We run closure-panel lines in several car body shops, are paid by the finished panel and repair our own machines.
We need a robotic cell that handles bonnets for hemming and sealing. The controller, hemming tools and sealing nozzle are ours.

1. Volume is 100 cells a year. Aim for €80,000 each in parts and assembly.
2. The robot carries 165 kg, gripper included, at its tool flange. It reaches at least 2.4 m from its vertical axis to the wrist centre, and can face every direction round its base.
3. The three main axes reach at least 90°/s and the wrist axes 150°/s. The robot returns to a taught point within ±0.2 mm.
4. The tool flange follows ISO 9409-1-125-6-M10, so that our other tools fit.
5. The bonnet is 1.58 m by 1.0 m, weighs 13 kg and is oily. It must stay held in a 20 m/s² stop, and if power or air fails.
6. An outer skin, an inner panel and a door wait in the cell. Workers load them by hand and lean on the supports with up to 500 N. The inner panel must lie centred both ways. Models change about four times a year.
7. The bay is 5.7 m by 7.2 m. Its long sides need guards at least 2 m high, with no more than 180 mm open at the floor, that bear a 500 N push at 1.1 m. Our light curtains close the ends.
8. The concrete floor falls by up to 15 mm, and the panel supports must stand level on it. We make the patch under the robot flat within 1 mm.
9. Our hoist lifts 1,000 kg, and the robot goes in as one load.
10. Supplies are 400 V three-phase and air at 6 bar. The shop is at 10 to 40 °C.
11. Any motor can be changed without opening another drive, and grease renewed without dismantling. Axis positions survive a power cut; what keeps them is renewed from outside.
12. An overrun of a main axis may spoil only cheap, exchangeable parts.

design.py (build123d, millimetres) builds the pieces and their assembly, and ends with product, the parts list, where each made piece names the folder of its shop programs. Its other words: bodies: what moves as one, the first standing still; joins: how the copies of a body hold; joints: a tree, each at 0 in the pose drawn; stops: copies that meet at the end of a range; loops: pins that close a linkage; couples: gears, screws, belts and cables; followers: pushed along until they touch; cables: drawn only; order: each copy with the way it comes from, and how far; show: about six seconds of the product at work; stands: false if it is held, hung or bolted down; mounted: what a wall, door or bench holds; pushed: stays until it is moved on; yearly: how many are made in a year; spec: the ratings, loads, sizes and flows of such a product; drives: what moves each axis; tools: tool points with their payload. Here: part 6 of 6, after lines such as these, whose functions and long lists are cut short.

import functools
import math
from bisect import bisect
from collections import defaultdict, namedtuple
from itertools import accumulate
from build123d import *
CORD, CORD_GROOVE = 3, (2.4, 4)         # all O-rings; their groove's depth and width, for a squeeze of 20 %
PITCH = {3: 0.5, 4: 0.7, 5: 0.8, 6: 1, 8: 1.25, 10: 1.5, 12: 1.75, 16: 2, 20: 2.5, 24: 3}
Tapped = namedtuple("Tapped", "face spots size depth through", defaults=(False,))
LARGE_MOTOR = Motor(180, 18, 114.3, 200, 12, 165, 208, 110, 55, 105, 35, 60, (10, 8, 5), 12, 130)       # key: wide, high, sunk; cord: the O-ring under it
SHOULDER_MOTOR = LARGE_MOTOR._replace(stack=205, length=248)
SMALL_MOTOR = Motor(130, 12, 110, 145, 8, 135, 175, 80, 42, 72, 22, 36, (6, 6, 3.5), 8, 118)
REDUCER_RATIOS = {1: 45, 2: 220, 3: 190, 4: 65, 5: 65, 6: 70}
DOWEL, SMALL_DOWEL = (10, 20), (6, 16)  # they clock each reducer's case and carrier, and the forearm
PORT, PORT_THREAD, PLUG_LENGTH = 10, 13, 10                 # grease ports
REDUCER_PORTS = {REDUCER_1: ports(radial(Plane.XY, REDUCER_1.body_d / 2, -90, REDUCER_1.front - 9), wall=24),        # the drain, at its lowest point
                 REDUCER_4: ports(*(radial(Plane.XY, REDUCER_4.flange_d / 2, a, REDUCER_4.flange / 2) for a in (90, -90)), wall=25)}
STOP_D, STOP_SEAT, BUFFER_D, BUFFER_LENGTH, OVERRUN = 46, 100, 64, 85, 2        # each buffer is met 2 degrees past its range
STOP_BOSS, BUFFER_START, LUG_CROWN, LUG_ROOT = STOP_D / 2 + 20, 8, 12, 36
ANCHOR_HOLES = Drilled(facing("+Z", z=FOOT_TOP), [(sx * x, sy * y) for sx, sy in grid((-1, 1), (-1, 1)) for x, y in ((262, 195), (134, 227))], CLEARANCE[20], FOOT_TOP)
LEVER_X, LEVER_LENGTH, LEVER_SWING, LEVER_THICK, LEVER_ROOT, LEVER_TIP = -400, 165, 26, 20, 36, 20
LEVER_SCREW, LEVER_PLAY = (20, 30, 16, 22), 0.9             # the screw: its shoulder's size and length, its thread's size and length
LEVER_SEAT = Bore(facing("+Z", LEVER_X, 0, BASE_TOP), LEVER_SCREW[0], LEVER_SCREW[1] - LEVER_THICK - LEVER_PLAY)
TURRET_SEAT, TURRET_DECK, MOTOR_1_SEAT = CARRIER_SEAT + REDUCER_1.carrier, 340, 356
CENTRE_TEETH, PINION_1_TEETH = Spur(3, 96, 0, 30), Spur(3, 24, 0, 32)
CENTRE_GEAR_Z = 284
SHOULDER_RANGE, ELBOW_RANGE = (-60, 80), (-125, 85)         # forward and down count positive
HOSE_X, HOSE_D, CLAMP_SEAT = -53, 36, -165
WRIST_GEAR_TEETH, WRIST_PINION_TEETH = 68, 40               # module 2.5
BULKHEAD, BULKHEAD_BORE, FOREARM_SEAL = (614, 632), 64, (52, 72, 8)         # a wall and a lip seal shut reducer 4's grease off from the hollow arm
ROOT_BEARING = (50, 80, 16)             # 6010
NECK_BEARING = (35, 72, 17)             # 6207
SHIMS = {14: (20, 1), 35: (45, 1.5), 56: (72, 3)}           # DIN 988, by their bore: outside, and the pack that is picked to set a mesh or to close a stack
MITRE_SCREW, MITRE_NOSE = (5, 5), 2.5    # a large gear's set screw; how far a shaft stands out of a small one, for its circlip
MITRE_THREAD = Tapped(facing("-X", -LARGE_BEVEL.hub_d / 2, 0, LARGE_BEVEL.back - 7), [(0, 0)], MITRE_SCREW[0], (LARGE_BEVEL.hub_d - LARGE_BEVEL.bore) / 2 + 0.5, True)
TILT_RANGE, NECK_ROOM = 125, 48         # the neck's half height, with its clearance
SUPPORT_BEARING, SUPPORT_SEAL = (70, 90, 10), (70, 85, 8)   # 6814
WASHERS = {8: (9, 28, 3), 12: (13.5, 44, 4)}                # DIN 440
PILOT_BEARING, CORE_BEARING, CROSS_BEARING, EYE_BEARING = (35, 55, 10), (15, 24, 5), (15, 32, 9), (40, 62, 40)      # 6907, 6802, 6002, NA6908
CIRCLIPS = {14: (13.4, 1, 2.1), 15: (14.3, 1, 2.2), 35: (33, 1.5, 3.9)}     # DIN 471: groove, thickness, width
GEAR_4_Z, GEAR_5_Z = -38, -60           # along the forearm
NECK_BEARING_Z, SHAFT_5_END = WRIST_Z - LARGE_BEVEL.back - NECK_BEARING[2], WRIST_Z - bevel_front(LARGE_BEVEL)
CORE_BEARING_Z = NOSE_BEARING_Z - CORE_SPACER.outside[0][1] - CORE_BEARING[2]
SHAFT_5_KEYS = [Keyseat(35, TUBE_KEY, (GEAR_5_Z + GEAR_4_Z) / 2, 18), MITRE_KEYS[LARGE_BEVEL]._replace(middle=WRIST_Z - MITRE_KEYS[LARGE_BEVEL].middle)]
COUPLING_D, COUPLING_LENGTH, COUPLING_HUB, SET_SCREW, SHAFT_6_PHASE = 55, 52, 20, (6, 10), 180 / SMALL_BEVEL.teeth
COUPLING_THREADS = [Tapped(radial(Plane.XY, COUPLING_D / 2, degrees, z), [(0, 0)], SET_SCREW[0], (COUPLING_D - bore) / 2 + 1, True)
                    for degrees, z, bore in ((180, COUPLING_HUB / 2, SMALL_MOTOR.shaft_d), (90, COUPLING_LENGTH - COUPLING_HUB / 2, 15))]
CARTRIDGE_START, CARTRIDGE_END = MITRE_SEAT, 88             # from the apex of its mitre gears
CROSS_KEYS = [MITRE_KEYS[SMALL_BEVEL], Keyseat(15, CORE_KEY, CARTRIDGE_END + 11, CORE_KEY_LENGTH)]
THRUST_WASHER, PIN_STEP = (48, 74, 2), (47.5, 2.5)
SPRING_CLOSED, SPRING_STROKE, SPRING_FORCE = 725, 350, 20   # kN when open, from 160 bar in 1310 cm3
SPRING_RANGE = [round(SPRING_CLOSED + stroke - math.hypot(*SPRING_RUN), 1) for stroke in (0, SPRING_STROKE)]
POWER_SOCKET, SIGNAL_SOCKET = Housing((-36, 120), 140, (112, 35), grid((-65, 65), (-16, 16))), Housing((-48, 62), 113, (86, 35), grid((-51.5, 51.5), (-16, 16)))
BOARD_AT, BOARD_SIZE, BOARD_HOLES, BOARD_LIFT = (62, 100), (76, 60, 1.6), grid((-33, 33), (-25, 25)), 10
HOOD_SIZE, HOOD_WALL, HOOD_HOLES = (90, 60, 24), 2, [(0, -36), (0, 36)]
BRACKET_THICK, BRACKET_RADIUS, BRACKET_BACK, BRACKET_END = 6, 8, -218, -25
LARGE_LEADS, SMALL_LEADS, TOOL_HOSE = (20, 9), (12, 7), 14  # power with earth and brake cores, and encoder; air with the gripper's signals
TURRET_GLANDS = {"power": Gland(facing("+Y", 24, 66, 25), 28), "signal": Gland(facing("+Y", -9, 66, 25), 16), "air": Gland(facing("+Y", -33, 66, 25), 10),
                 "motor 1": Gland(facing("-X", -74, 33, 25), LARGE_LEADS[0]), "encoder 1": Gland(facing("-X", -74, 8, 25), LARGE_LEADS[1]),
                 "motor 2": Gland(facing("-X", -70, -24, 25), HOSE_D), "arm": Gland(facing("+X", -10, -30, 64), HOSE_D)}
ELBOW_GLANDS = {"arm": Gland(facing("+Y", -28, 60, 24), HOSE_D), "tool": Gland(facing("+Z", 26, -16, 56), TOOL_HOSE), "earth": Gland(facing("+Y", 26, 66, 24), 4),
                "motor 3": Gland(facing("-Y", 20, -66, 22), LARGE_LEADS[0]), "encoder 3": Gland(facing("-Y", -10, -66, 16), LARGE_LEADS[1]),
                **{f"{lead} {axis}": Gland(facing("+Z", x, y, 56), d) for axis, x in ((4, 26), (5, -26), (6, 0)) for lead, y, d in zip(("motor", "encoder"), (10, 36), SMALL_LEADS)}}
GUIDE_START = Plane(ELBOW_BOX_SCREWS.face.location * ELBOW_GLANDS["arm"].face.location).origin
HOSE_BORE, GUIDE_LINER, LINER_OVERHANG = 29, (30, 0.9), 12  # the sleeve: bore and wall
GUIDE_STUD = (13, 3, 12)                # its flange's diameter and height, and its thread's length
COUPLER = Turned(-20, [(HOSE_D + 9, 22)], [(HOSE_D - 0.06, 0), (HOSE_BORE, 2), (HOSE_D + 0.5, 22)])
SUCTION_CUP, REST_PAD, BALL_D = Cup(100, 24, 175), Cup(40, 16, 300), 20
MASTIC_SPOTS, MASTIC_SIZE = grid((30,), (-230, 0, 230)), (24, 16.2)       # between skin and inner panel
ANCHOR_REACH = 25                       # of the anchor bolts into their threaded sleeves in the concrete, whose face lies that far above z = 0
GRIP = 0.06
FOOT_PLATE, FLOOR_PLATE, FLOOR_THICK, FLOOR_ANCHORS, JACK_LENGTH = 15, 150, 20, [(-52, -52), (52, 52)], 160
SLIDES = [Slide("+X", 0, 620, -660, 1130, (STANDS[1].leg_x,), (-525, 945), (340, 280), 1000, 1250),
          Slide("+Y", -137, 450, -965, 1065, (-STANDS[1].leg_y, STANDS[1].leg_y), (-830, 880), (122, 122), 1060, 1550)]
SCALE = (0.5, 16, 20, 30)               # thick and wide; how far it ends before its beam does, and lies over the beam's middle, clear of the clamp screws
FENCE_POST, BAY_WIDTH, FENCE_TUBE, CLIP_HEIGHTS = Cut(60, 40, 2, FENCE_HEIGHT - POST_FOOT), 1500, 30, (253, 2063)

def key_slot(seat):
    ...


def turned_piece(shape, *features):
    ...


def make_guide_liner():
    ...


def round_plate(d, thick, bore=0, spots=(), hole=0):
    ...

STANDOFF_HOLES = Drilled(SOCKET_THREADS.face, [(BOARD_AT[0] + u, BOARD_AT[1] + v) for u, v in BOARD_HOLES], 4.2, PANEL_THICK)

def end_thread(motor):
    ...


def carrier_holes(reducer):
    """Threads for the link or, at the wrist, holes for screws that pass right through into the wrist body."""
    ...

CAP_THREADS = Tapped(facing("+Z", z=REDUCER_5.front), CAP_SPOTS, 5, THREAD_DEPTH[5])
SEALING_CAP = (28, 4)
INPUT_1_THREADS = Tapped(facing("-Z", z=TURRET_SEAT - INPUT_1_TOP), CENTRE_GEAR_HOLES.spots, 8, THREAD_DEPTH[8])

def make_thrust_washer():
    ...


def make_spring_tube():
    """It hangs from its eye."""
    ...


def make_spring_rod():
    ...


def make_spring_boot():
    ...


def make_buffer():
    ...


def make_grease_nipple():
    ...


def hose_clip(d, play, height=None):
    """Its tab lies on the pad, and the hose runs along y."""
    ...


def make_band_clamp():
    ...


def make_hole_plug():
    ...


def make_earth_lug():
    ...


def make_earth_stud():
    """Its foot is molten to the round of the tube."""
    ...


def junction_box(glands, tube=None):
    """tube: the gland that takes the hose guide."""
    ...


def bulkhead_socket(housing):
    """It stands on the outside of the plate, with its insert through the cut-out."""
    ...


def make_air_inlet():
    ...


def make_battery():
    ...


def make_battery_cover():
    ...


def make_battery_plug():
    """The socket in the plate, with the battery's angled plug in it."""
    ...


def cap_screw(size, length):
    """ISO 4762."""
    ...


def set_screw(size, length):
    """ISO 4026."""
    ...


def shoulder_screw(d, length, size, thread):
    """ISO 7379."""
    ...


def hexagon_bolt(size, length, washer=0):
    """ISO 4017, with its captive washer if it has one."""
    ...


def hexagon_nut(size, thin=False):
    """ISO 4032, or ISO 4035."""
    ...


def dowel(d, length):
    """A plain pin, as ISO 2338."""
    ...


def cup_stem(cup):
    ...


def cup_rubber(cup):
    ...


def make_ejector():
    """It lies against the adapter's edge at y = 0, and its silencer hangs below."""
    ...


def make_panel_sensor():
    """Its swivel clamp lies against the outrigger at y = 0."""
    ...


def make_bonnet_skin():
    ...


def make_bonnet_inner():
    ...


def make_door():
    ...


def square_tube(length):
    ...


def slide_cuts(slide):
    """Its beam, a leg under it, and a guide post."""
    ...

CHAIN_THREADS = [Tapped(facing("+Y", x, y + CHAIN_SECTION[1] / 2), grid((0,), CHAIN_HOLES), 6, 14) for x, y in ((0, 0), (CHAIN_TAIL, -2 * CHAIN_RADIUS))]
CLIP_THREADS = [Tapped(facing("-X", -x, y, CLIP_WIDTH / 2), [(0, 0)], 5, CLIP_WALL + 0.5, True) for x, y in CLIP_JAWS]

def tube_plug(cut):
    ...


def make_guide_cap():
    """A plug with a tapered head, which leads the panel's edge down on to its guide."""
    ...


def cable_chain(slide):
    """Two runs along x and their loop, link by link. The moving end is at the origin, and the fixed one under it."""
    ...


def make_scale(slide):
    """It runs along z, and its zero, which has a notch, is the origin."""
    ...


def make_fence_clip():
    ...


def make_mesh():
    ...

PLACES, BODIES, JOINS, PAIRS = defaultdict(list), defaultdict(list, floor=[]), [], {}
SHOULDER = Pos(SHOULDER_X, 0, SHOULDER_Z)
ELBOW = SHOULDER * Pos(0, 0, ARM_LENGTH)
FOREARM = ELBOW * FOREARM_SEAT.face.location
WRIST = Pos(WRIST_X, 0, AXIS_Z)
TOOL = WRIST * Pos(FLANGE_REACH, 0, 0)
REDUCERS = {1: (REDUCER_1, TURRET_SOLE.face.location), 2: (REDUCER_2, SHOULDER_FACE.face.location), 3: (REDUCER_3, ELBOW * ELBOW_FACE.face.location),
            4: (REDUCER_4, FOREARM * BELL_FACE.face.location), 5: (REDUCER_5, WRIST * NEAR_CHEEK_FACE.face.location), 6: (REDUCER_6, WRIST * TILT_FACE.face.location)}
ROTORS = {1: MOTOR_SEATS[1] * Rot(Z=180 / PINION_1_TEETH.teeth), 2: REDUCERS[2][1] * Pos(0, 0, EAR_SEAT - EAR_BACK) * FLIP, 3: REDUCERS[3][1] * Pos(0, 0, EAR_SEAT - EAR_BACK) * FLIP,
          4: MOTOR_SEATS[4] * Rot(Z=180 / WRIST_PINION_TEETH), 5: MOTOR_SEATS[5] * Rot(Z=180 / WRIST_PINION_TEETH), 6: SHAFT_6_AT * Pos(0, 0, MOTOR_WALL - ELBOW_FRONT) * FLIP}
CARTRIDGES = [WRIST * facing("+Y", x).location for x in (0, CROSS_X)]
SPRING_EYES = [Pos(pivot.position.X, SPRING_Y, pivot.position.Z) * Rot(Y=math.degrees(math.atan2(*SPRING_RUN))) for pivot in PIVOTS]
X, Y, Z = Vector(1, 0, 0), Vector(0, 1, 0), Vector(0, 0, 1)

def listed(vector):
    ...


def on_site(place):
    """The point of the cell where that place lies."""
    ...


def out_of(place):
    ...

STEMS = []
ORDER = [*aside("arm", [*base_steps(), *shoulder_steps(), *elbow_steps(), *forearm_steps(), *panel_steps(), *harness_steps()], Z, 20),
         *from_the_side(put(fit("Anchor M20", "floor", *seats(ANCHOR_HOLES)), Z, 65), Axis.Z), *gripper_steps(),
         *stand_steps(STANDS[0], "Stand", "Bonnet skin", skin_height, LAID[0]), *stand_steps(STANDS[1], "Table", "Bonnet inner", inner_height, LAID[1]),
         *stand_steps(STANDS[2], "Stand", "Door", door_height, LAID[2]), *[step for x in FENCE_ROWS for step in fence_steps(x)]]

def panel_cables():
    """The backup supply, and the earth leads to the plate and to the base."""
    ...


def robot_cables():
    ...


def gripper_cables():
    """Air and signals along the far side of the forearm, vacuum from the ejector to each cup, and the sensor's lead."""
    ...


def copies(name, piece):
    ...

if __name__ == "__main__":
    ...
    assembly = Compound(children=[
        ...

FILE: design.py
        *copies("Thrust washer", make_thrust_washer()),  # Thrust washer
        *copies("Gas spring tube", make_spring_tube()),  # Gas spring tube
        *copies("Gas spring rod", make_spring_rod()),  # Gas spring rod
        *copies("Gas spring boot", make_spring_boot()),  # Gas spring boot
        *copies("Buffer", make_buffer()),  # Buffer
        *copies("Shoulder screw", shoulder_screw(*LEVER_SCREW)),  # Shoulder screw
        *copies("Hole plug", make_hole_plug()),  # Hole plug
        *copies("Earth lug", make_earth_lug()),  # Earth lug
        *copies("Earth nut", hexagon_nut(6)),  # Earth nut
        *copies("Earth stud", make_earth_stud()),  # Earth stud
        *copies("Guide liner", make_guide_liner()),  # Guide liner
        *copies("Band clamp", make_band_clamp()),  # Band clamp
        *copies("Grease nipple", make_grease_nipple()),  # Grease nipple
        *copies("Grease plug", set_screw(PORT, PLUG_LENGTH)),  # Grease plug
        *copies("Hose clip", hose_clip(HOSE_D, 0.5)),  # Hose clip
        *copies("Guide clip", hose_clip(HOSE_D, -GRIP, GUIDE_START.X - BRACKET_BACK)),  # Guide clip
        *copies("Tool hose clip", hose_clip(TOOL_HOSE, 0)),  # Tool hose clip
        *copies("Hose coupling", turned_piece(COUPLER)),  # Hose coupling
        *copies("Power socket", bulkhead_socket(POWER_SOCKET)),  # Power socket
        *copies("Socket", bulkhead_socket(SIGNAL_SOCKET)),  # Socket
        *copies("Air inlet", make_air_inlet()),  # Air inlet
        *copies("Thin nut M16", hexagon_nut(16, thin=True)),  # Thin nut M16

        *copies("Standoff", round_plate(STANDOFF_HOLES.d, BOARD_LIFT, 3)),  # Standoff
        *copies("Battery", make_battery()),  # Battery
        *copies("Battery cover", make_battery_cover()),  # Battery cover
        *copies("Battery plug", make_battery_plug()),  # Battery plug
        *copies("Turret box", junction_box(TURRET_GLANDS)),  # Turret box
        *copies("Elbow box", junction_box(ELBOW_GLANDS, ELBOW_GLANDS["arm"])),  # Elbow box
        *copies("Anchor M20", hexagon_bolt(20, ANCHOR_HOLES.depth + ANCHOR_REACH, 3)),  # Anchor M20
        *copies("Cup stem", cup_stem(SUCTION_CUP)),  # Cup stem
        *copies("Cup rubber", cup_rubber(SUCTION_CUP)),  # Cup rubber
        *copies("Rest stem", cup_stem(REST_PAD)),  # Rest stem
        *copies("Rest rubber", cup_rubber(REST_PAD)),  # Rest rubber
        *copies("Ejector", make_ejector()),  # Ejector
        *copies("Panel sensor", make_panel_sensor()),  # Panel sensor
        *copies("Dowel", dowel(*DOWEL)),  # Dowel
        *copies("Small dowel", dowel(*SMALL_DOWEL)),  # Small dowel
        *copies("Bonnet skin", make_bonnet_skin()),  # Bonnet skin
        *copies("Bonnet inner", make_bonnet_inner()),  # Bonnet inner
        *copies("Door", make_door()),  # Door
        *copies("Mastic", round_plate(*MASTIC_SIZE)),  # Mastic
        *copies("Jack screw", hexagon_bolt(20, JACK_LENGTH)),  # Jack screw
        *copies("Weld nut", hexagon_nut(10)),  # Weld nut
        *copies("Nut M20", hexagon_nut(20)),  # Nut M20
        *copies("Anchor M12", hexagon_bolt(12, FLOOR_THICK + ANCHOR_REACH, 2.5)),  # Anchor M12
        *copies("Anchor M10", hexagon_bolt(10, 30, 2)),  # Anchor M10
        *copies("Tube plug", tube_plug(square_tube(0))),  # Tube plug
        *copies("Guide cap", make_guide_cap()),  # Guide cap
        *copies("Beam plug", tube_plug(slide_cuts(SLIDES[0])[0])),  # Beam plug
        *copies("Post plug", tube_plug(FENCE_POST)),  # Post plug
        *copies("Cable chain", cable_chain(SLIDES[0])),  # Cable chain
        *copies("Long cable chain", cable_chain(SLIDES[1])),  # Long cable chain
        *copies("Upper scale", make_scale(SLIDES[0])),  # Upper scale
        *copies("Lower scale", make_scale(SLIDES[1])),  # Lower scale
        *copies("Fence clip", make_fence_clip()),  # Fence clip
        *copies("Mesh", make_mesh()),  # Mesh
        *copies("Screw M3x8", cap_screw(3, 8)),  # Screw M3x8
        *copies("Screw M4x6", cap_screw(4, 6)),  # Screw M4x6
        *copies("Screw M4x8", cap_screw(4, 8)),  # Screw M4x8
        *copies("Screw M5x12", cap_screw(5, 12)),  # Screw M5x12
        *copies("Screw M5x40", cap_screw(5, 40)),  # Screw M5x40
        *copies("Screw M5x45", cap_screw(5, 45)),  # Screw M5x45
        *copies("Screw M5x70", cap_screw(5, 70)),  # Screw M5x70
        *copies("Screw M6x12", cap_screw(6, 12)),  # Screw M6x12
        *copies("Screw M6x16", cap_screw(6, 16)),  # Screw M6x16
        *copies("Screw M6x20", cap_screw(6, 20)),  # Screw M6x20
        *copies("Screw M6x25", cap_screw(6, 25)),  # Screw M6x25
        *copies("Screw M6x35", cap_screw(6, 35)),  # Screw M6x35
        *copies("Screw M6x50", cap_screw(6, 50)),  # Screw M6x50
        *copies("Screw M6x55", cap_screw(6, 55)),  # Screw M6x55
        *copies("Screw M8x10 with thread lock", cap_screw(8, 10)),  # Screw M8x10 with thread lock
        *copies("Screw M8x14 with thread lock", cap_screw(8, 14)),  # Screw M8x14 with thread lock
        *copies("Screw M8x16 with thread lock", cap_screw(8, 16)),  # Screw M8x16 with thread lock
        *copies("Screw M8x20 with thread lock", cap_screw(8, 20)),  # Screw M8x20 with thread lock
        *copies("Screw M8x25", cap_screw(8, 25)),  # Screw M8x25
        *copies("Screw M8x40", cap_screw(8, 40)),  # Screw M8x40
        *copies("Screw M8x50", cap_screw(8, 50)),  # Screw M8x50
        *copies("Screw M8x60", cap_screw(8, 60)),  # Screw M8x60
        *copies("Screw M8x65", cap_screw(8, 65)),  # Screw M8x65
        *copies("Screw M8x70", cap_screw(8, 70)),  # Screw M8x70
        *copies("Screw M8x100", cap_screw(8, 100)),  # Screw M8x100
        *copies("Screw M10x20", cap_screw(10, 20)),  # Screw M10x20
        *copies("Screw M10x25", cap_screw(10, 25)),  # Screw M10x25
        *copies("Screw M10x35", cap_screw(10, 35)),  # Screw M10x35
        *copies("Screw M10x40", cap_screw(10, 40)),  # Screw M10x40
        *copies("Screw M12x30 with thread lock", cap_screw(12, 30)),  # Screw M12x30 with thread lock
        *copies("Screw M12x35", cap_screw(12, 35)),  # Screw M12x35
        *copies("Screw M12x40", cap_screw(12, 40)),  # Screw M12x40
        *copies("Screw M12x50", cap_screw(12, 50)),  # Screw M12x50
        *copies("Screw M12x55", cap_screw(12, 55)),  # Screw M12x55
        *copies("Screw M16x55", cap_screw(16, 55)),  # Screw M16x55
    ])


# ================================================================ the product
GREEN, WHITE, GREY, BLUE, FENCE_GREY = "#04695f paint", "#cdcdea paint", "#4b4b4b paint", "#0a0acd paint", "#d2d2d2 paint"
STEEL, BLACKENED, GREEN_PLASTIC, EARTH_COLOUR = "steel", "blackened steel", "#04695f plastic", "#9acd32 rubber"
IRON, CAST_ALLOY, GEAR_STEEL, SHAFT_STEEL, MILD, ALLOY = "ductile iron", "aluminium A356", "case-hardening steel 16MnCr5", "alloy steel 42CrMo4", "mild steel S235", "aluminium 6061-T6"
MADE = {(IRON, GREEN): ["Base", "Turret", "Lower arm", "Elbow housing", "Wrist body"], (CAST_ALLOY, GREEN): ["Forearm", "Tilt housing"],
        (GEAR_STEEL, STEEL): ["Centre gear", "Pinion 1", "Pinion 4", "Pinion 5", "Gear 4", "Gear 5", "Side gear"],
        (SHAFT_STEEL, BLACKENED): ["Outer shaft", "Middle shaft", "Inner shaft", "Cross shaft", "Pivot pin", "Stop pin", "Tool flange"], ("structural steel S355", GREEN): ["Stop lever"],
        ("steel C45", BLACKENED): ["Cartridge", "Neck sleeve", "Bearing spacer"], ("steel C45", GREEN): ["Cable sleeve", "Pin cap"], (MILD, BLACKENED): ["Bearing retainer"],
        (MILD, GREEN): ["Connector plate", "Elbow bracket", "Hose guide", "Harness plate", "Trunk bracket"], ("acetal (POM)", "black plastic"): ["Sleeve liner"],
        (ALLOY, GREEN): ["Shoulder cover", "Elbow cover", "Side cover", "Wrist cap", "Trunk clamp"], ("FR4", "green plastic"): ["Backup board"],
        (ALLOY, WHITE): ["Adapter plate", "Outrigger plate", "Short outrigger", "Long outrigger"], ("aluminium 6063-T6", "#8a8a8a paint"): ["Frame post", "Frame beam", "Frame strut", "Frame spacer"],
        (MILD, GREY): [*(f"{stand} {tube}" for stand in ("Stand", "Table") for tube in ("sill", "tie", "leg", "beam")), "Foot tab", "Floor plate", "Slide sleeve", "Slide block", "Chain tab", "Chain bracket",
                       *(f"{level} slide {tube}" for level in ("Upper", "Lower") for tube in ("beam", "leg", "guide")), *(f"{end} cross bar" for end in ("Rear", "Nose", "Side"))],
        (MILD, BLUE): ["Fence post", "Post foot", "Gusset"], (MILD, FENCE_GREY): ["Fence stile", "Fence rail"]}
MOTORS = {"Large": (LARGE_MOTOR, "AC servo motor 400 V 5 kW 24 N m, up to 4000 rpm, with 24 V brake 45 N m and absolute encoder", (16000, 6500, 3800, 700)),
          "Shoulder": (SHOULDER_MOTOR, "AC servo motor 400 V 7 kW 33.4 N m, up to 4000 rpm, with 24 V brake 45 N m and absolute encoder", (20500, 8800, 3800, 700)),
          "Small": (SMALL_MOTOR, "AC servo motor 400 V 2.5 kW 11.9 N m, up to 4000 rpm, with 24 V brake 16 N m and absolute encoder", (6400, 2400, 1800, 400))}
REDUCER_GRAMS = {1: (16500, 60000, 5000), 2: (12500, 48000, 3000), 3: (8500, 31000, 3000), 4: (4000, 5400, 1100), 5: (3000, 6000, 1000), 6: (2100, 3700, 400)}
REDUCER_TORQUES = {1: 3900, 2: 6000, 3: 3700, 4: 1000, 5: 1000, 6: 600}
REDUCER_MEANS = {4: 600, 5: 600, 6: 412}         # the wrist's reducers hold their torque, but reach their life only at this mean over a cycle
CATALOGUE_BEARINGS = {"6002": CROSS_BEARING, "6802": CORE_BEARING}
OTHER_BEARINGS = {"6010": ROOT_BEARING, "6207": NECK_BEARING, "6814": SUPPORT_BEARING, "6907": PILOT_BEARING}


def threads(*holes):
    return [{"male": False, "d": h.size, "pitch": PITCH[h.size], "from": listed(h.face.from_local_coords((x, y, 0))), "to": listed(h.face.from_local_coords((x, y, -h.depth)))}
            for h in holes if isinstance(h, Tapped) for x, y in h.spots]


def stud(size, z0, z1, pitch=None):
    return [{"male": True, "d": size, "pitch": pitch or PITCH[size], "from": [0, 0, z0], "to": [0, 0, z1]}]


def bought(name, material, finish, grams=None, **more):
    return {"bought": name, "material": material, "finish": finish, **({"grams": grams} if grams else {}), **more}


def robot_pieces():
    pieces = {name: {"folder": name.lower().replace(" ", "_"), "material": material, "finish": finish} for (material, finish), names in MADE.items() for name in names}
    for size, (motor, name, grams) in MOTORS.items():
        for part, mass in zip(("stator", "rotor", "brake", "encoder"), grams):
            pieces[f"{size} motor {part}"] = bought(name, STEEL, STEEL if part == "rotor" else GREEN, mass, threads=threads(*[end_thread(motor)] * (part == "rotor")))
    for axis, (reducer, _) in REDUCERS.items():
        name = f"{'hollow ' * (axis in (1, 4))}cycloidal reducer {REDUCER_RATIOS[axis]}:1, {REDUCER_TORQUES[axis]} N m, dia {reducer.flange_d}, with angular contact main bearings and lip seal"
        name += f"; {REDUCER_MEANS[axis]} N m as the mean of a cycle" if axis in REDUCER_MEANS else ""
        holes = ([CAP_THREADS] * (axis == 5) + REDUCER_PORTS.get(reducer, []), [carrier_holes(reducer)], [INPUT_1_THREADS] * (axis == 1))
        for part, finish, mass, tapped in zip(("case", "carrier", "input"), (GREEN, GREEN if axis > 3 else STEEL, STEEL), REDUCER_GRAMS[axis], holes):
            pieces[f"Reducer {axis} {part}"] = bought(name, STEEL, finish, mass, threads=threads(*tapped))
    for side in ("inner", "outer"):
        pieces |= {f"Bearing {number} {side} ring": {"bought": f"BEARING {number}"} for number in CATALOGUE_BEARINGS}
        pieces |= {f"Bearing {number} {side} ring": bought(f"ball bearing {number}-2RS, {d} x {outside} x {width}", "bearing steel 100Cr6", STEEL) for number, (d, outside, width) in OTHER_BEARINGS.items()}
        pieces[f"Needle bearing {side} ring"] = bought("needle roller bearing NA6908, 40 x 62 x 40, sealed and greased for life", "bearing steel 100Cr6", STEEL)
        pieces[f"Nose bearing {side} ring"] = bought("needle roller bearing NK17/16 with inner ring, 14 x 25 x 17", "bearing steel 100Cr6", STEEL)
    for name in PLACES:
        kind, _, size = name.partition(" ")
        if kind == "Screw":             # class 12.9 at reducers and motors, 8.8 elsewhere
            pieces[name] = {"bought": f"ISO4762 {size.split()[0]}"}
        elif kind == "O-ring":
            pieces[name] = {"bought": f"ORING {size}x{CORD}"}
        elif kind == "Key":
            pieces[name] = bought(f"parallel key DIN 6885 {size}", "steel C45", STEEL)
    spring = f"gas spring {SPRING_FORCE} kN open and 30 kN closed, stroke {SPRING_STROKE}, {SPRING_CLOSED} between its eyes when closed, with boot"
    return pieces | {
        "Large mitre gear": bought("mitre gear m2.5 z26, case hardened and lapped, bore 35 with keyway 8", GEAR_STEEL, STEEL, threads=threads(MITRE_THREAD)),
        "Mitre set screw": {"bought": "ISO4026 M{}x{}".format(*MITRE_SCREW)},
        "Small mitre gear": bought("mitre gear m2 z20, case hardened and lapped, bore 14", GEAR_STEEL, STEEL),
        **{f"Shim {bore}": bought(f"shim rings DIN 988 {bore} x {outside}, a pack picked to fit", "spring steel", STEEL) for bore, (outside, _) in SHIMS.items()},
        **{f"Circlip {size}": bought(f"circlip DIN 471 {size} x {thick:g}", "spring steel", BLACKENED) for size, (_, thick, _) in CIRCLIPS.items()},
        "Coupling": bought("bellows coupling 30 N m, keyed, 22 to 15", "stainless steel 304", STEEL, threads=threads(*COUPLING_THREADS)), "Set screw": {"bought": "ISO4026 M{}x{}".format(*SET_SCREW)},
        **{f"Washer {size}": bought(f"washer DIN 440 M{size}", STEEL, "zinc steel") for size in WASHERS},
        "Base seal": bought("rotary lip seal 85 x 110 x 12", "rubber NBR", "black rubber"), "Support seal": bought("rotary lip seal 70 x 85 x 8", "rubber NBR", "black rubber"),
        "Forearm seal": bought("rotary lip seal {} x {} x {}".format(*FOREARM_SEAL), "rubber FKM", "black rubber"),
        "Sealing cap": bought("sealing cap {} x {}, rubber on a steel insert".format(*SEALING_CAP), "rubber NBR", "black rubber"),
        "Gas spring tube": bought(spring, STEEL, GREEN, 5500), "Gas spring rod": bought(spring, STEEL, GREEN, 5000), "Gas spring boot": bought(spring, "rubber CR", GREEN_PLASTIC, 350),
        "Buffer": bought(f"polyurethane sleeve {STOP_D} x {BUFFER_D} x {BUFFER_LENGTH - BUFFER_START}", "TPU", GREEN_PLASTIC),
        "Thrust washer": bought("thrust washer {} x {} x {}, steel faced with PTFE".format(*THRUST_WASHER), STEEL, STEEL), "Small dowel": {"bought": "ISO2338 {}x{}".format(*SMALL_DOWEL)},
        "Shoulder screw": bought("shoulder screw ISO 7379 {} x {}, M{}".format(*LEVER_SCREW), SHAFT_STEEL, BLACKENED, threads=stud(LEVER_SCREW[2], -LEVER_SCREW[1], -LEVER_SCREW[1] - LEVER_SCREW[3])),
        "Hole plug": bought("ribbed hole plug 8.5", "LDPE", GREEN_PLASTIC),
        "Earth lug": bought("toothed ring terminal M6 for 4 mm2", "copper", "zinc steel"), "Earth nut": {"bought": "ISO4032 M6"},
        "Earth stud": bought("earth weld stud M6 x 12 with flange", MILD, "zinc steel", threads=stud(6, 0, GUIDE_STUD[2])),
        "Guide liner": bought("polyurethane insulating sleeve {} x {}, 4 kV, cut to length".format(*GUIDE_LINER), "TPU", "black rubber"),
        "Band clamp": bought("band clamp 134 with a guide for 14 mm hose", "stainless steel 304", GREEN, flexible=True),
        "Grease nipple": bought("grease nipple DIN 71412 M10", STEEL, "zinc steel", threads=stud(10, 0, -10)),
        "Grease plug": bought("socket screw plug M10 with thread sealant", STEEL, GREEN, threads=stud(PORT, 0, -PLUG_LENGTH)),
        "Hose clip": bought("hose clip 36", STEEL, GREEN), "Guide clip": bought("pipe clamp 36", STEEL, GREEN), "Tool hose clip": bought("hose clip 14", STEEL, WHITE),
        "Hose coupling": bought("conduit coupling 36, tube to hose, with swivel", "PA6", GREEN_PLASTIC),
        "Power socket": bought("bulkhead connector size 24B, modular, 830 V: 9 poles of 40 A, 12 of 20 A, 12 of 10 A and earth", "aluminium A380", "grey paint", 450),
        "Socket": bought("bulkhead connector size 16B, 72 poles of 10 A, 250 V", "aluminium A380", "grey paint", 320),
        "Air inlet": bought("bulkhead push-in fitting M16 for 10 mm hose", "brass C360", "nickel", threads=stud(16, 0, -20)), "Thin nut M16": {"bought": "ISO4035 M16"},
        "Standoff": {"bought": f"STANDOFF M3x{BOARD_LIFT}"}, "Battery": bought("lithium primary battery pack 3.6 V 10 Ah with lugs and two leads", "ABS", "black plastic", 95),
        "Battery cover": bought("flanged box {} x {} x {} with gasket".format(*HOOD_SIZE), "ABS", GREEN_PLASTIC), "Battery plug": bought("panel connector, 2 poles, keyed, with angled plug", "PA6", "black plastic"),
        "Turret box": bought(f"junction box with {len(TURRET_GLANDS)} glands and an earth terminal", "aluminium A380", GREEN, 1100),
        "Elbow box": bought(f"junction box with {len(ELBOW_GLANDS)} glands and an earth terminal", "aluminium A380", GREEN, 1100),
        "Anchor M20": bought("anchor bolt M20x60 with washer, for a bonded anchor sleeve", STEEL, GREEN)}


def cell_pieces():
    cup, rest = "bellows suction cup 100 with a tread for oiled sheet, on a ball-jointed M16 stem", "swivel rest with rubber pad on an M16 stem"
    return {"Cup stem": bought(cup, ALLOY, WHITE, threads=stud(16, -16, -SUCTION_CUP.stem)), "Cup rubber": bought(cup, "rubber NBR", "#0b7d12 plastic"),
            "Rest stem": bought(rest, STEEL, GREY, threads=stud(16, -16, -REST_PAD.stem)), "Rest rubber": bought(rest, "rubber NBR", "black rubber"),
            "Ejector": bought("multi-stage vacuum ejector with two circuits, 24 V valves, non-return valves, vacuum switch and silencer", "PA6", WHITE, 620),
            "Panel sensor": bought("inductive part sensor 24 V on an arm with swivel clamp", ALLOY, WHITE, 380), "Dowel": {"bought": "ISO2338 {}x{}".format(*DOWEL)},
            "Bonnet skin": bought("bonnet outer skin, the workpiece", "steel DC01", "#6f8fb2 paint", prop=True),
            "Bonnet inner": bought("bonnet inner panel, the workpiece", "steel DC01", "#e2bd7e paint", prop=True),
            "Door": bought("door panel, the workpiece", "steel DC01", "#c6c6c6 paint", prop=True), "Mastic": bought("anti-flutter mastic", "rubber", "black rubber", prop=True),
            "Jack screw": {"bought": f"ISO4017 M20x{JACK_LENGTH}", "finish": GREY}, "Weld nut": {"bought": "ISO4032 M10", "finish": GREY}, "Nut M20": {"bought": "ISO4032 M20", "finish": GREY},
            "Anchor M12": bought("anchor bolt M12x45 with washer, for a drop-in floor anchor", STEEL, GREY), "Anchor M10": bought("anchor bolt M10x30 with washer, for a drop-in floor anchor", STEEL, BLUE),
            "Tube plug": bought("ribbed tube plug 70 x 70", "LDPE", "#4b4b4b plastic"), "Beam plug": bought("ribbed tube plug 120 x 80", "LDPE", "#4b4b4b plastic"),
            "Post plug": bought("ribbed tube plug 60 x 40", "LDPE", "#0a0acd plastic"), "Guide cap": bought("ribbed tube plug 70 x 70 with a tapered head", "LDPE", "#4b4b4b plastic"),
            **{name: bought(f"cable chain 50 x 32, radius 45, runs of {slide.chain}", "PA6", "#4b4b4b plastic", round(1.7 * slide.chain), threads=threads(*CHAIN_THREADS))
               for name, slide in zip(("Cable chain", "Long cable chain"), SLIDES)},
            **{f"{level} scale": bought(f"self-adhesive steel scale {SCALE[1]} x {SCALE[0]}, {slide.end - slide.start - 2 * SCALE[2]} long, in millimetres both ways from its zero", "stainless steel 304", STEEL)
               for level, slide in zip(("Upper", "Lower"), SLIDES)},
            "Fence clip": bought("guard panel clip for 60 x 40 posts and 30 x 30 frames", ALLOY, WHITE, threads=threads(*CLIP_THREADS)), "Mesh": bought("welded wire mesh 20 x 100, wire 3, cut to size", MILD, FENCE_GREY)}


def hinge(name, on, moves, at, axis, span=None):
    return {"name": name, "type": "hinge", "on": on, "moves": moves, "at": on_site(at), "axis": listed(axis), **({"range": list(span)} if span else {})}


def robot_axis(number, on, moves, at, axis, span):
    return {**hinge(f"axis {number}", on, moves, at, axis, span), "after": {f"axis {other}": 0 for other in range(1, 7) if other != number}}


def spin(body, on, at, axis):
    return hinge(body, on, body, at, axis)


def mesh(follows, drive, ratio, follower, driver):
    return {"follows": follows, "drive": drive, "ratio": ratio, "between": [follower, driver]}


def reduces(axis, follows, sign):
    return {**mesh(follows, f"axis {axis}", sign * REDUCER_RATIOS[axis], f"Reducer {axis} input-1", f"Reducer {axis} {'case' if axis == 5 else 'carrier'}-1"), "unit": True}


def drive(axis, rated, peak, speed, **more):
    return {"joint": f"axis {axis}", "by": PAIRS[axis], "rated": rated, "peak": peak, "speed": speed, "brake": True, **more}


WRIST_RATIO = -WRIST_GEAR_TEETH / WRIST_PINION_TEETH
SPRING_WAY = out_of(SPRING_EYES[0])
CYCLE = [((-78, 15, -22, 0, 97, -78), 1.6),                 # swing out and level the bonnet over the first stand
         ((-78, 22, -22, 0, 90, -78), 0.6), ((-78, 15, -22, 0, 97, -78), 0.5),
         ((0, 5, -15, 60, 40, -60), 1.2),                   # present its hem for sealing
         ((57, 42, -52, 0, 100, 57), 1.3),                  # hold it out toward the far stand, which is served by hand
         ((0, 0, 0, 0, 0, 0), 1.3)]
product = {
    "name": "Six-axis panel-handling robot in its hemming and sealing cell",
    "yearly": 100,
    "pieces": robot_pieces() | cell_pieces(),
    "bodies": dict(BODIES),
    "joins": JOINS,
    # The ranges are the arm's own. In this cell the controller's safe zones cut axes 1 and 2 short of the fence.
    "joints": [robot_axis(1, "floor", "turret", Pos(0, 0, TURRET_SEAT), Z, (-180, 180)), robot_axis(2, "turret", "lower arm", SHOULDER, Y, SHOULDER_RANGE),
               robot_axis(3, "lower arm", "elbow", ELBOW, Y, ELBOW_RANGE), robot_axis(4, "elbow", "wrist", REDUCERS[4][1], X, (-360, 360)),
               robot_axis(5, "wrist", "tilt", WRIST, Y, (-TILT_RANGE, TILT_RANGE)), robot_axis(6, "tilt", "flange", REDUCERS[6][1], X, (-360, 360)),
               spin("centre gear", "turret", Pos(0, 0, CENTRE_GEAR_Z), Z), spin("rotor 1", "turret", ROTORS[1], Z), spin("rotor 2", "turret", ROTORS[2], Y),
               spin("rotor 3", "elbow", ROTORS[3], Y), spin("shaft 4", "elbow", FOREARM, X), spin("rotor 4", "elbow", ROTORS[4], X),
               spin("input 5", "wrist", REDUCERS[5][1], Y), spin("shaft 5", "wrist", FOREARM * Pos(0, 0, NECK_BEARING_Z), X), spin("rotor 5", "elbow", ROTORS[5], X),
               spin("input 6", "tilt", REDUCERS[6][1], X), spin("cross shaft 2", "tilt", CARTRIDGES[1], Y), spin("cross shaft 1", "wrist", CARTRIDGES[0], Y), spin("shaft 6", "wrist", FOREARM * Pos(0, 0, CORE_BEARING_Z), X),
               spin("gear 5", "elbow", FOREARM * Pos(0, 0, GEAR_5_Z), X), spin("side gear", "tilt", CARTRIDGES[0] * Pos(0, 0, CARTRIDGE_END), Y),
               hinge("spring swing", "turret", "spring rod", SPRING_EYES[0], Y, (-50, 50)),
               {"name": "spring stroke", "type": "slide", "on": "spring rod", "moves": "spring tube", "at": on_site(SPRING_EYES[0]), "axis": listed(SPRING_WAY), "range": SPRING_RANGE},
               hinge("stop lever", "floor", "stop lever", LEVER_SEAT.face.location, Z, (-LEVER_SWING, LEVER_SWING))],
    "stops": [{"joint": "stop lever", "at": side * LEVER_SWING, "between": ["Stop lever-1", "Base-1"]} for side in (-1, 1)],
    "followers": [{"joint": "stop lever", "between": ["Stop lever-1", "Buffer-1"], "pushed": True}],
    "loops": [{"between": ["spring tube", "lower arm"], "at": on_site(SPRING_EYES[1]), "axis": listed(Y)},
              {"between": ["gear 5", "shaft 5"], "at": on_site(FOREARM * key_slot(SHAFT_5_KEYS[0]).face.location), "axis": listed(X)},
              {"between": ["side gear", "cross shaft 1"], "at": on_site(CARTRIDGES[0] * key_slot(CROSS_KEYS[1]).face.location), "axis": listed(Y)}],
    "couples": [reduces(1, "centre gear", -1), mesh("rotor 1", "centre gear", -CENTRE_TEETH.teeth / PINION_1_TEETH.teeth, "Pinion 1-1", "Centre gear-1"),
                reduces(2, "rotor 2", 1), reduces(3, "rotor 3", -1), reduces(4, "shaft 4", 1), mesh("rotor 4", "shaft 4", WRIST_RATIO, "Pinion 4-1", "Gear 4-1"),
                reduces(5, "input 5", -1), mesh("shaft 5", "input 5", -1, "Large mitre gear-1", "Large mitre gear-2"), mesh("rotor 5", "gear 5", WRIST_RATIO, "Pinion 5-1", "Gear 5-1"),
                reduces(6, "input 6", 1), mesh("cross shaft 2", "input 6", -1, "Small mitre gear-3", "Small mitre gear-4"),
                mesh("side gear", "cross shaft 2", -1, "Side gear-1", "Side gear-2"), mesh("shaft 6", "cross shaft 1", 1, "Small mitre gear-1", "Small mitre gear-2")],
    # Rated is at most the motor's torque times the ratio, less 13 % in a reducer and 8 % in the gears before it, and no more than the reducer's rating; the drivers limit the peak.
    # The gas spring pushes with 27.6 kN on a lever of 279 at full reach (30.3 kN after a quick stroke), and with 21.3 kN on one of 144 leaning right back.
    # With the full payload, of which the gripper is part, it leaves axis 2 at most 2600 N m forward and 5520 back, at -45 degrees; 5920 if that load stands 245 off the flange.
    # The empty arm is thrown back with 5400 N m at most. So the axis holds every pose within its rating, for any time.
    # Motor 6 turns with axis 4 as well as with axis 5
    "drives": [drive(1, 3450, 9000, 110), drive(2, 6000, 12000, 105), drive(3, 3700, 9300, 110), drive(4, 950, 1500, 170), drive(5, 950, 1500, 170, **{"with": "axis 4"}),
               drive(6, 490, 1029, 260, **{"with": "axis 5"})],
    "tools": [{"on": "Tool flange-1", "at": on_site(TOOL), "payload_kg": 165}],
    # Rails, all but the last from the controller's cabinet, which is left out:
    #   drives    560 V DC link, six servo drivers; 3 x 400 V at up to 35 A for each of motors 1 to 3 (4 x 4 mm2) and 20 A for each of motors 4 to 6 (4 x 1.5 mm2)
    #   brakes    24 V, 1.3 A each on motors 1 to 3 and 0.8 A each on motors 4 to 6, from the safety board's six brake outputs, on two cores of each motor's lead
    #   encoders  5 V, 0.15 A each, and a serial pair to its driver, in each encoder's lead
    #   tool      24 V, 1 A, from the I/O card: the ejector's two valves, its vacuum switch and the panel sensor, in the tool hose, with air at 6 bar
    #   backup    3.6 V, 0.6 mA, from the battery on the connector plate through the backup board, into the signal trunk
    # Drives and brakes (18 + 12 poles) come in at the power socket and run in the power trunk, the others (40 poles) at the smaller socket and in the signal trunk, up axis 1 to the turret's box.
    # The cores for motors 1 and 2 branch off there; the arm's hose leads on to the elbow's box, for motors 3 to 6 and the tool. Each lead is plugged in at its motor.
    # The earth comes in at the power socket, and goes to the connector plate's stud, to the base's own screw, and in each motor's lead to its link.
    # One more core of 4 mm2 runs from that stud to the terminals of both boxes, and on to the stud of the hose guide. Breakers and fuses are in the cabinet, but for the battery's.
    # The stop buttons are on the cabinet and the pendant: they open both contactors of the DC link and drop the brakes' supply.
    # Once a light curtain has been crossed, the robot stays stopped until the reset button outside the bay is pressed. That button comes loose, and is left out too.
    "cables": robot_cables() + panel_cables() + gripper_cables(),
    "order": ORDER,
    "show": [{"move": {f"axis {k + 1}": angle for k, angle in enumerate(pose)}, "seconds": seconds} for pose, seconds in CYCLE],
    "spec": {"grams": 1645000,      # the arm's 900 kg, with an estimate for gripper, stands and fence
             "volts": 400,          # from the cabinet's servo drivers
             "mates": [["Tool flange-1", "PCD 125"]],
             "flows": [{"of": "air", "bar": 0.8, "in": on_site(stem * Pos(0, 0, BALL_D / 2 - 2)), "out": on_site(stem * Pos(0, 0, 2 - SUCTION_CUP.stem)), "bore": 4}
                       for stem in STEMS[:6]]},      # 0.8 bar of vacuum, not of pressure, from each cup to its hose
    "stands": False,
    "mounted": [name for name in BODIES["floor"] if name.startswith(("Base-1", "Anchor", "Floor plate", "Post foot"))],
}
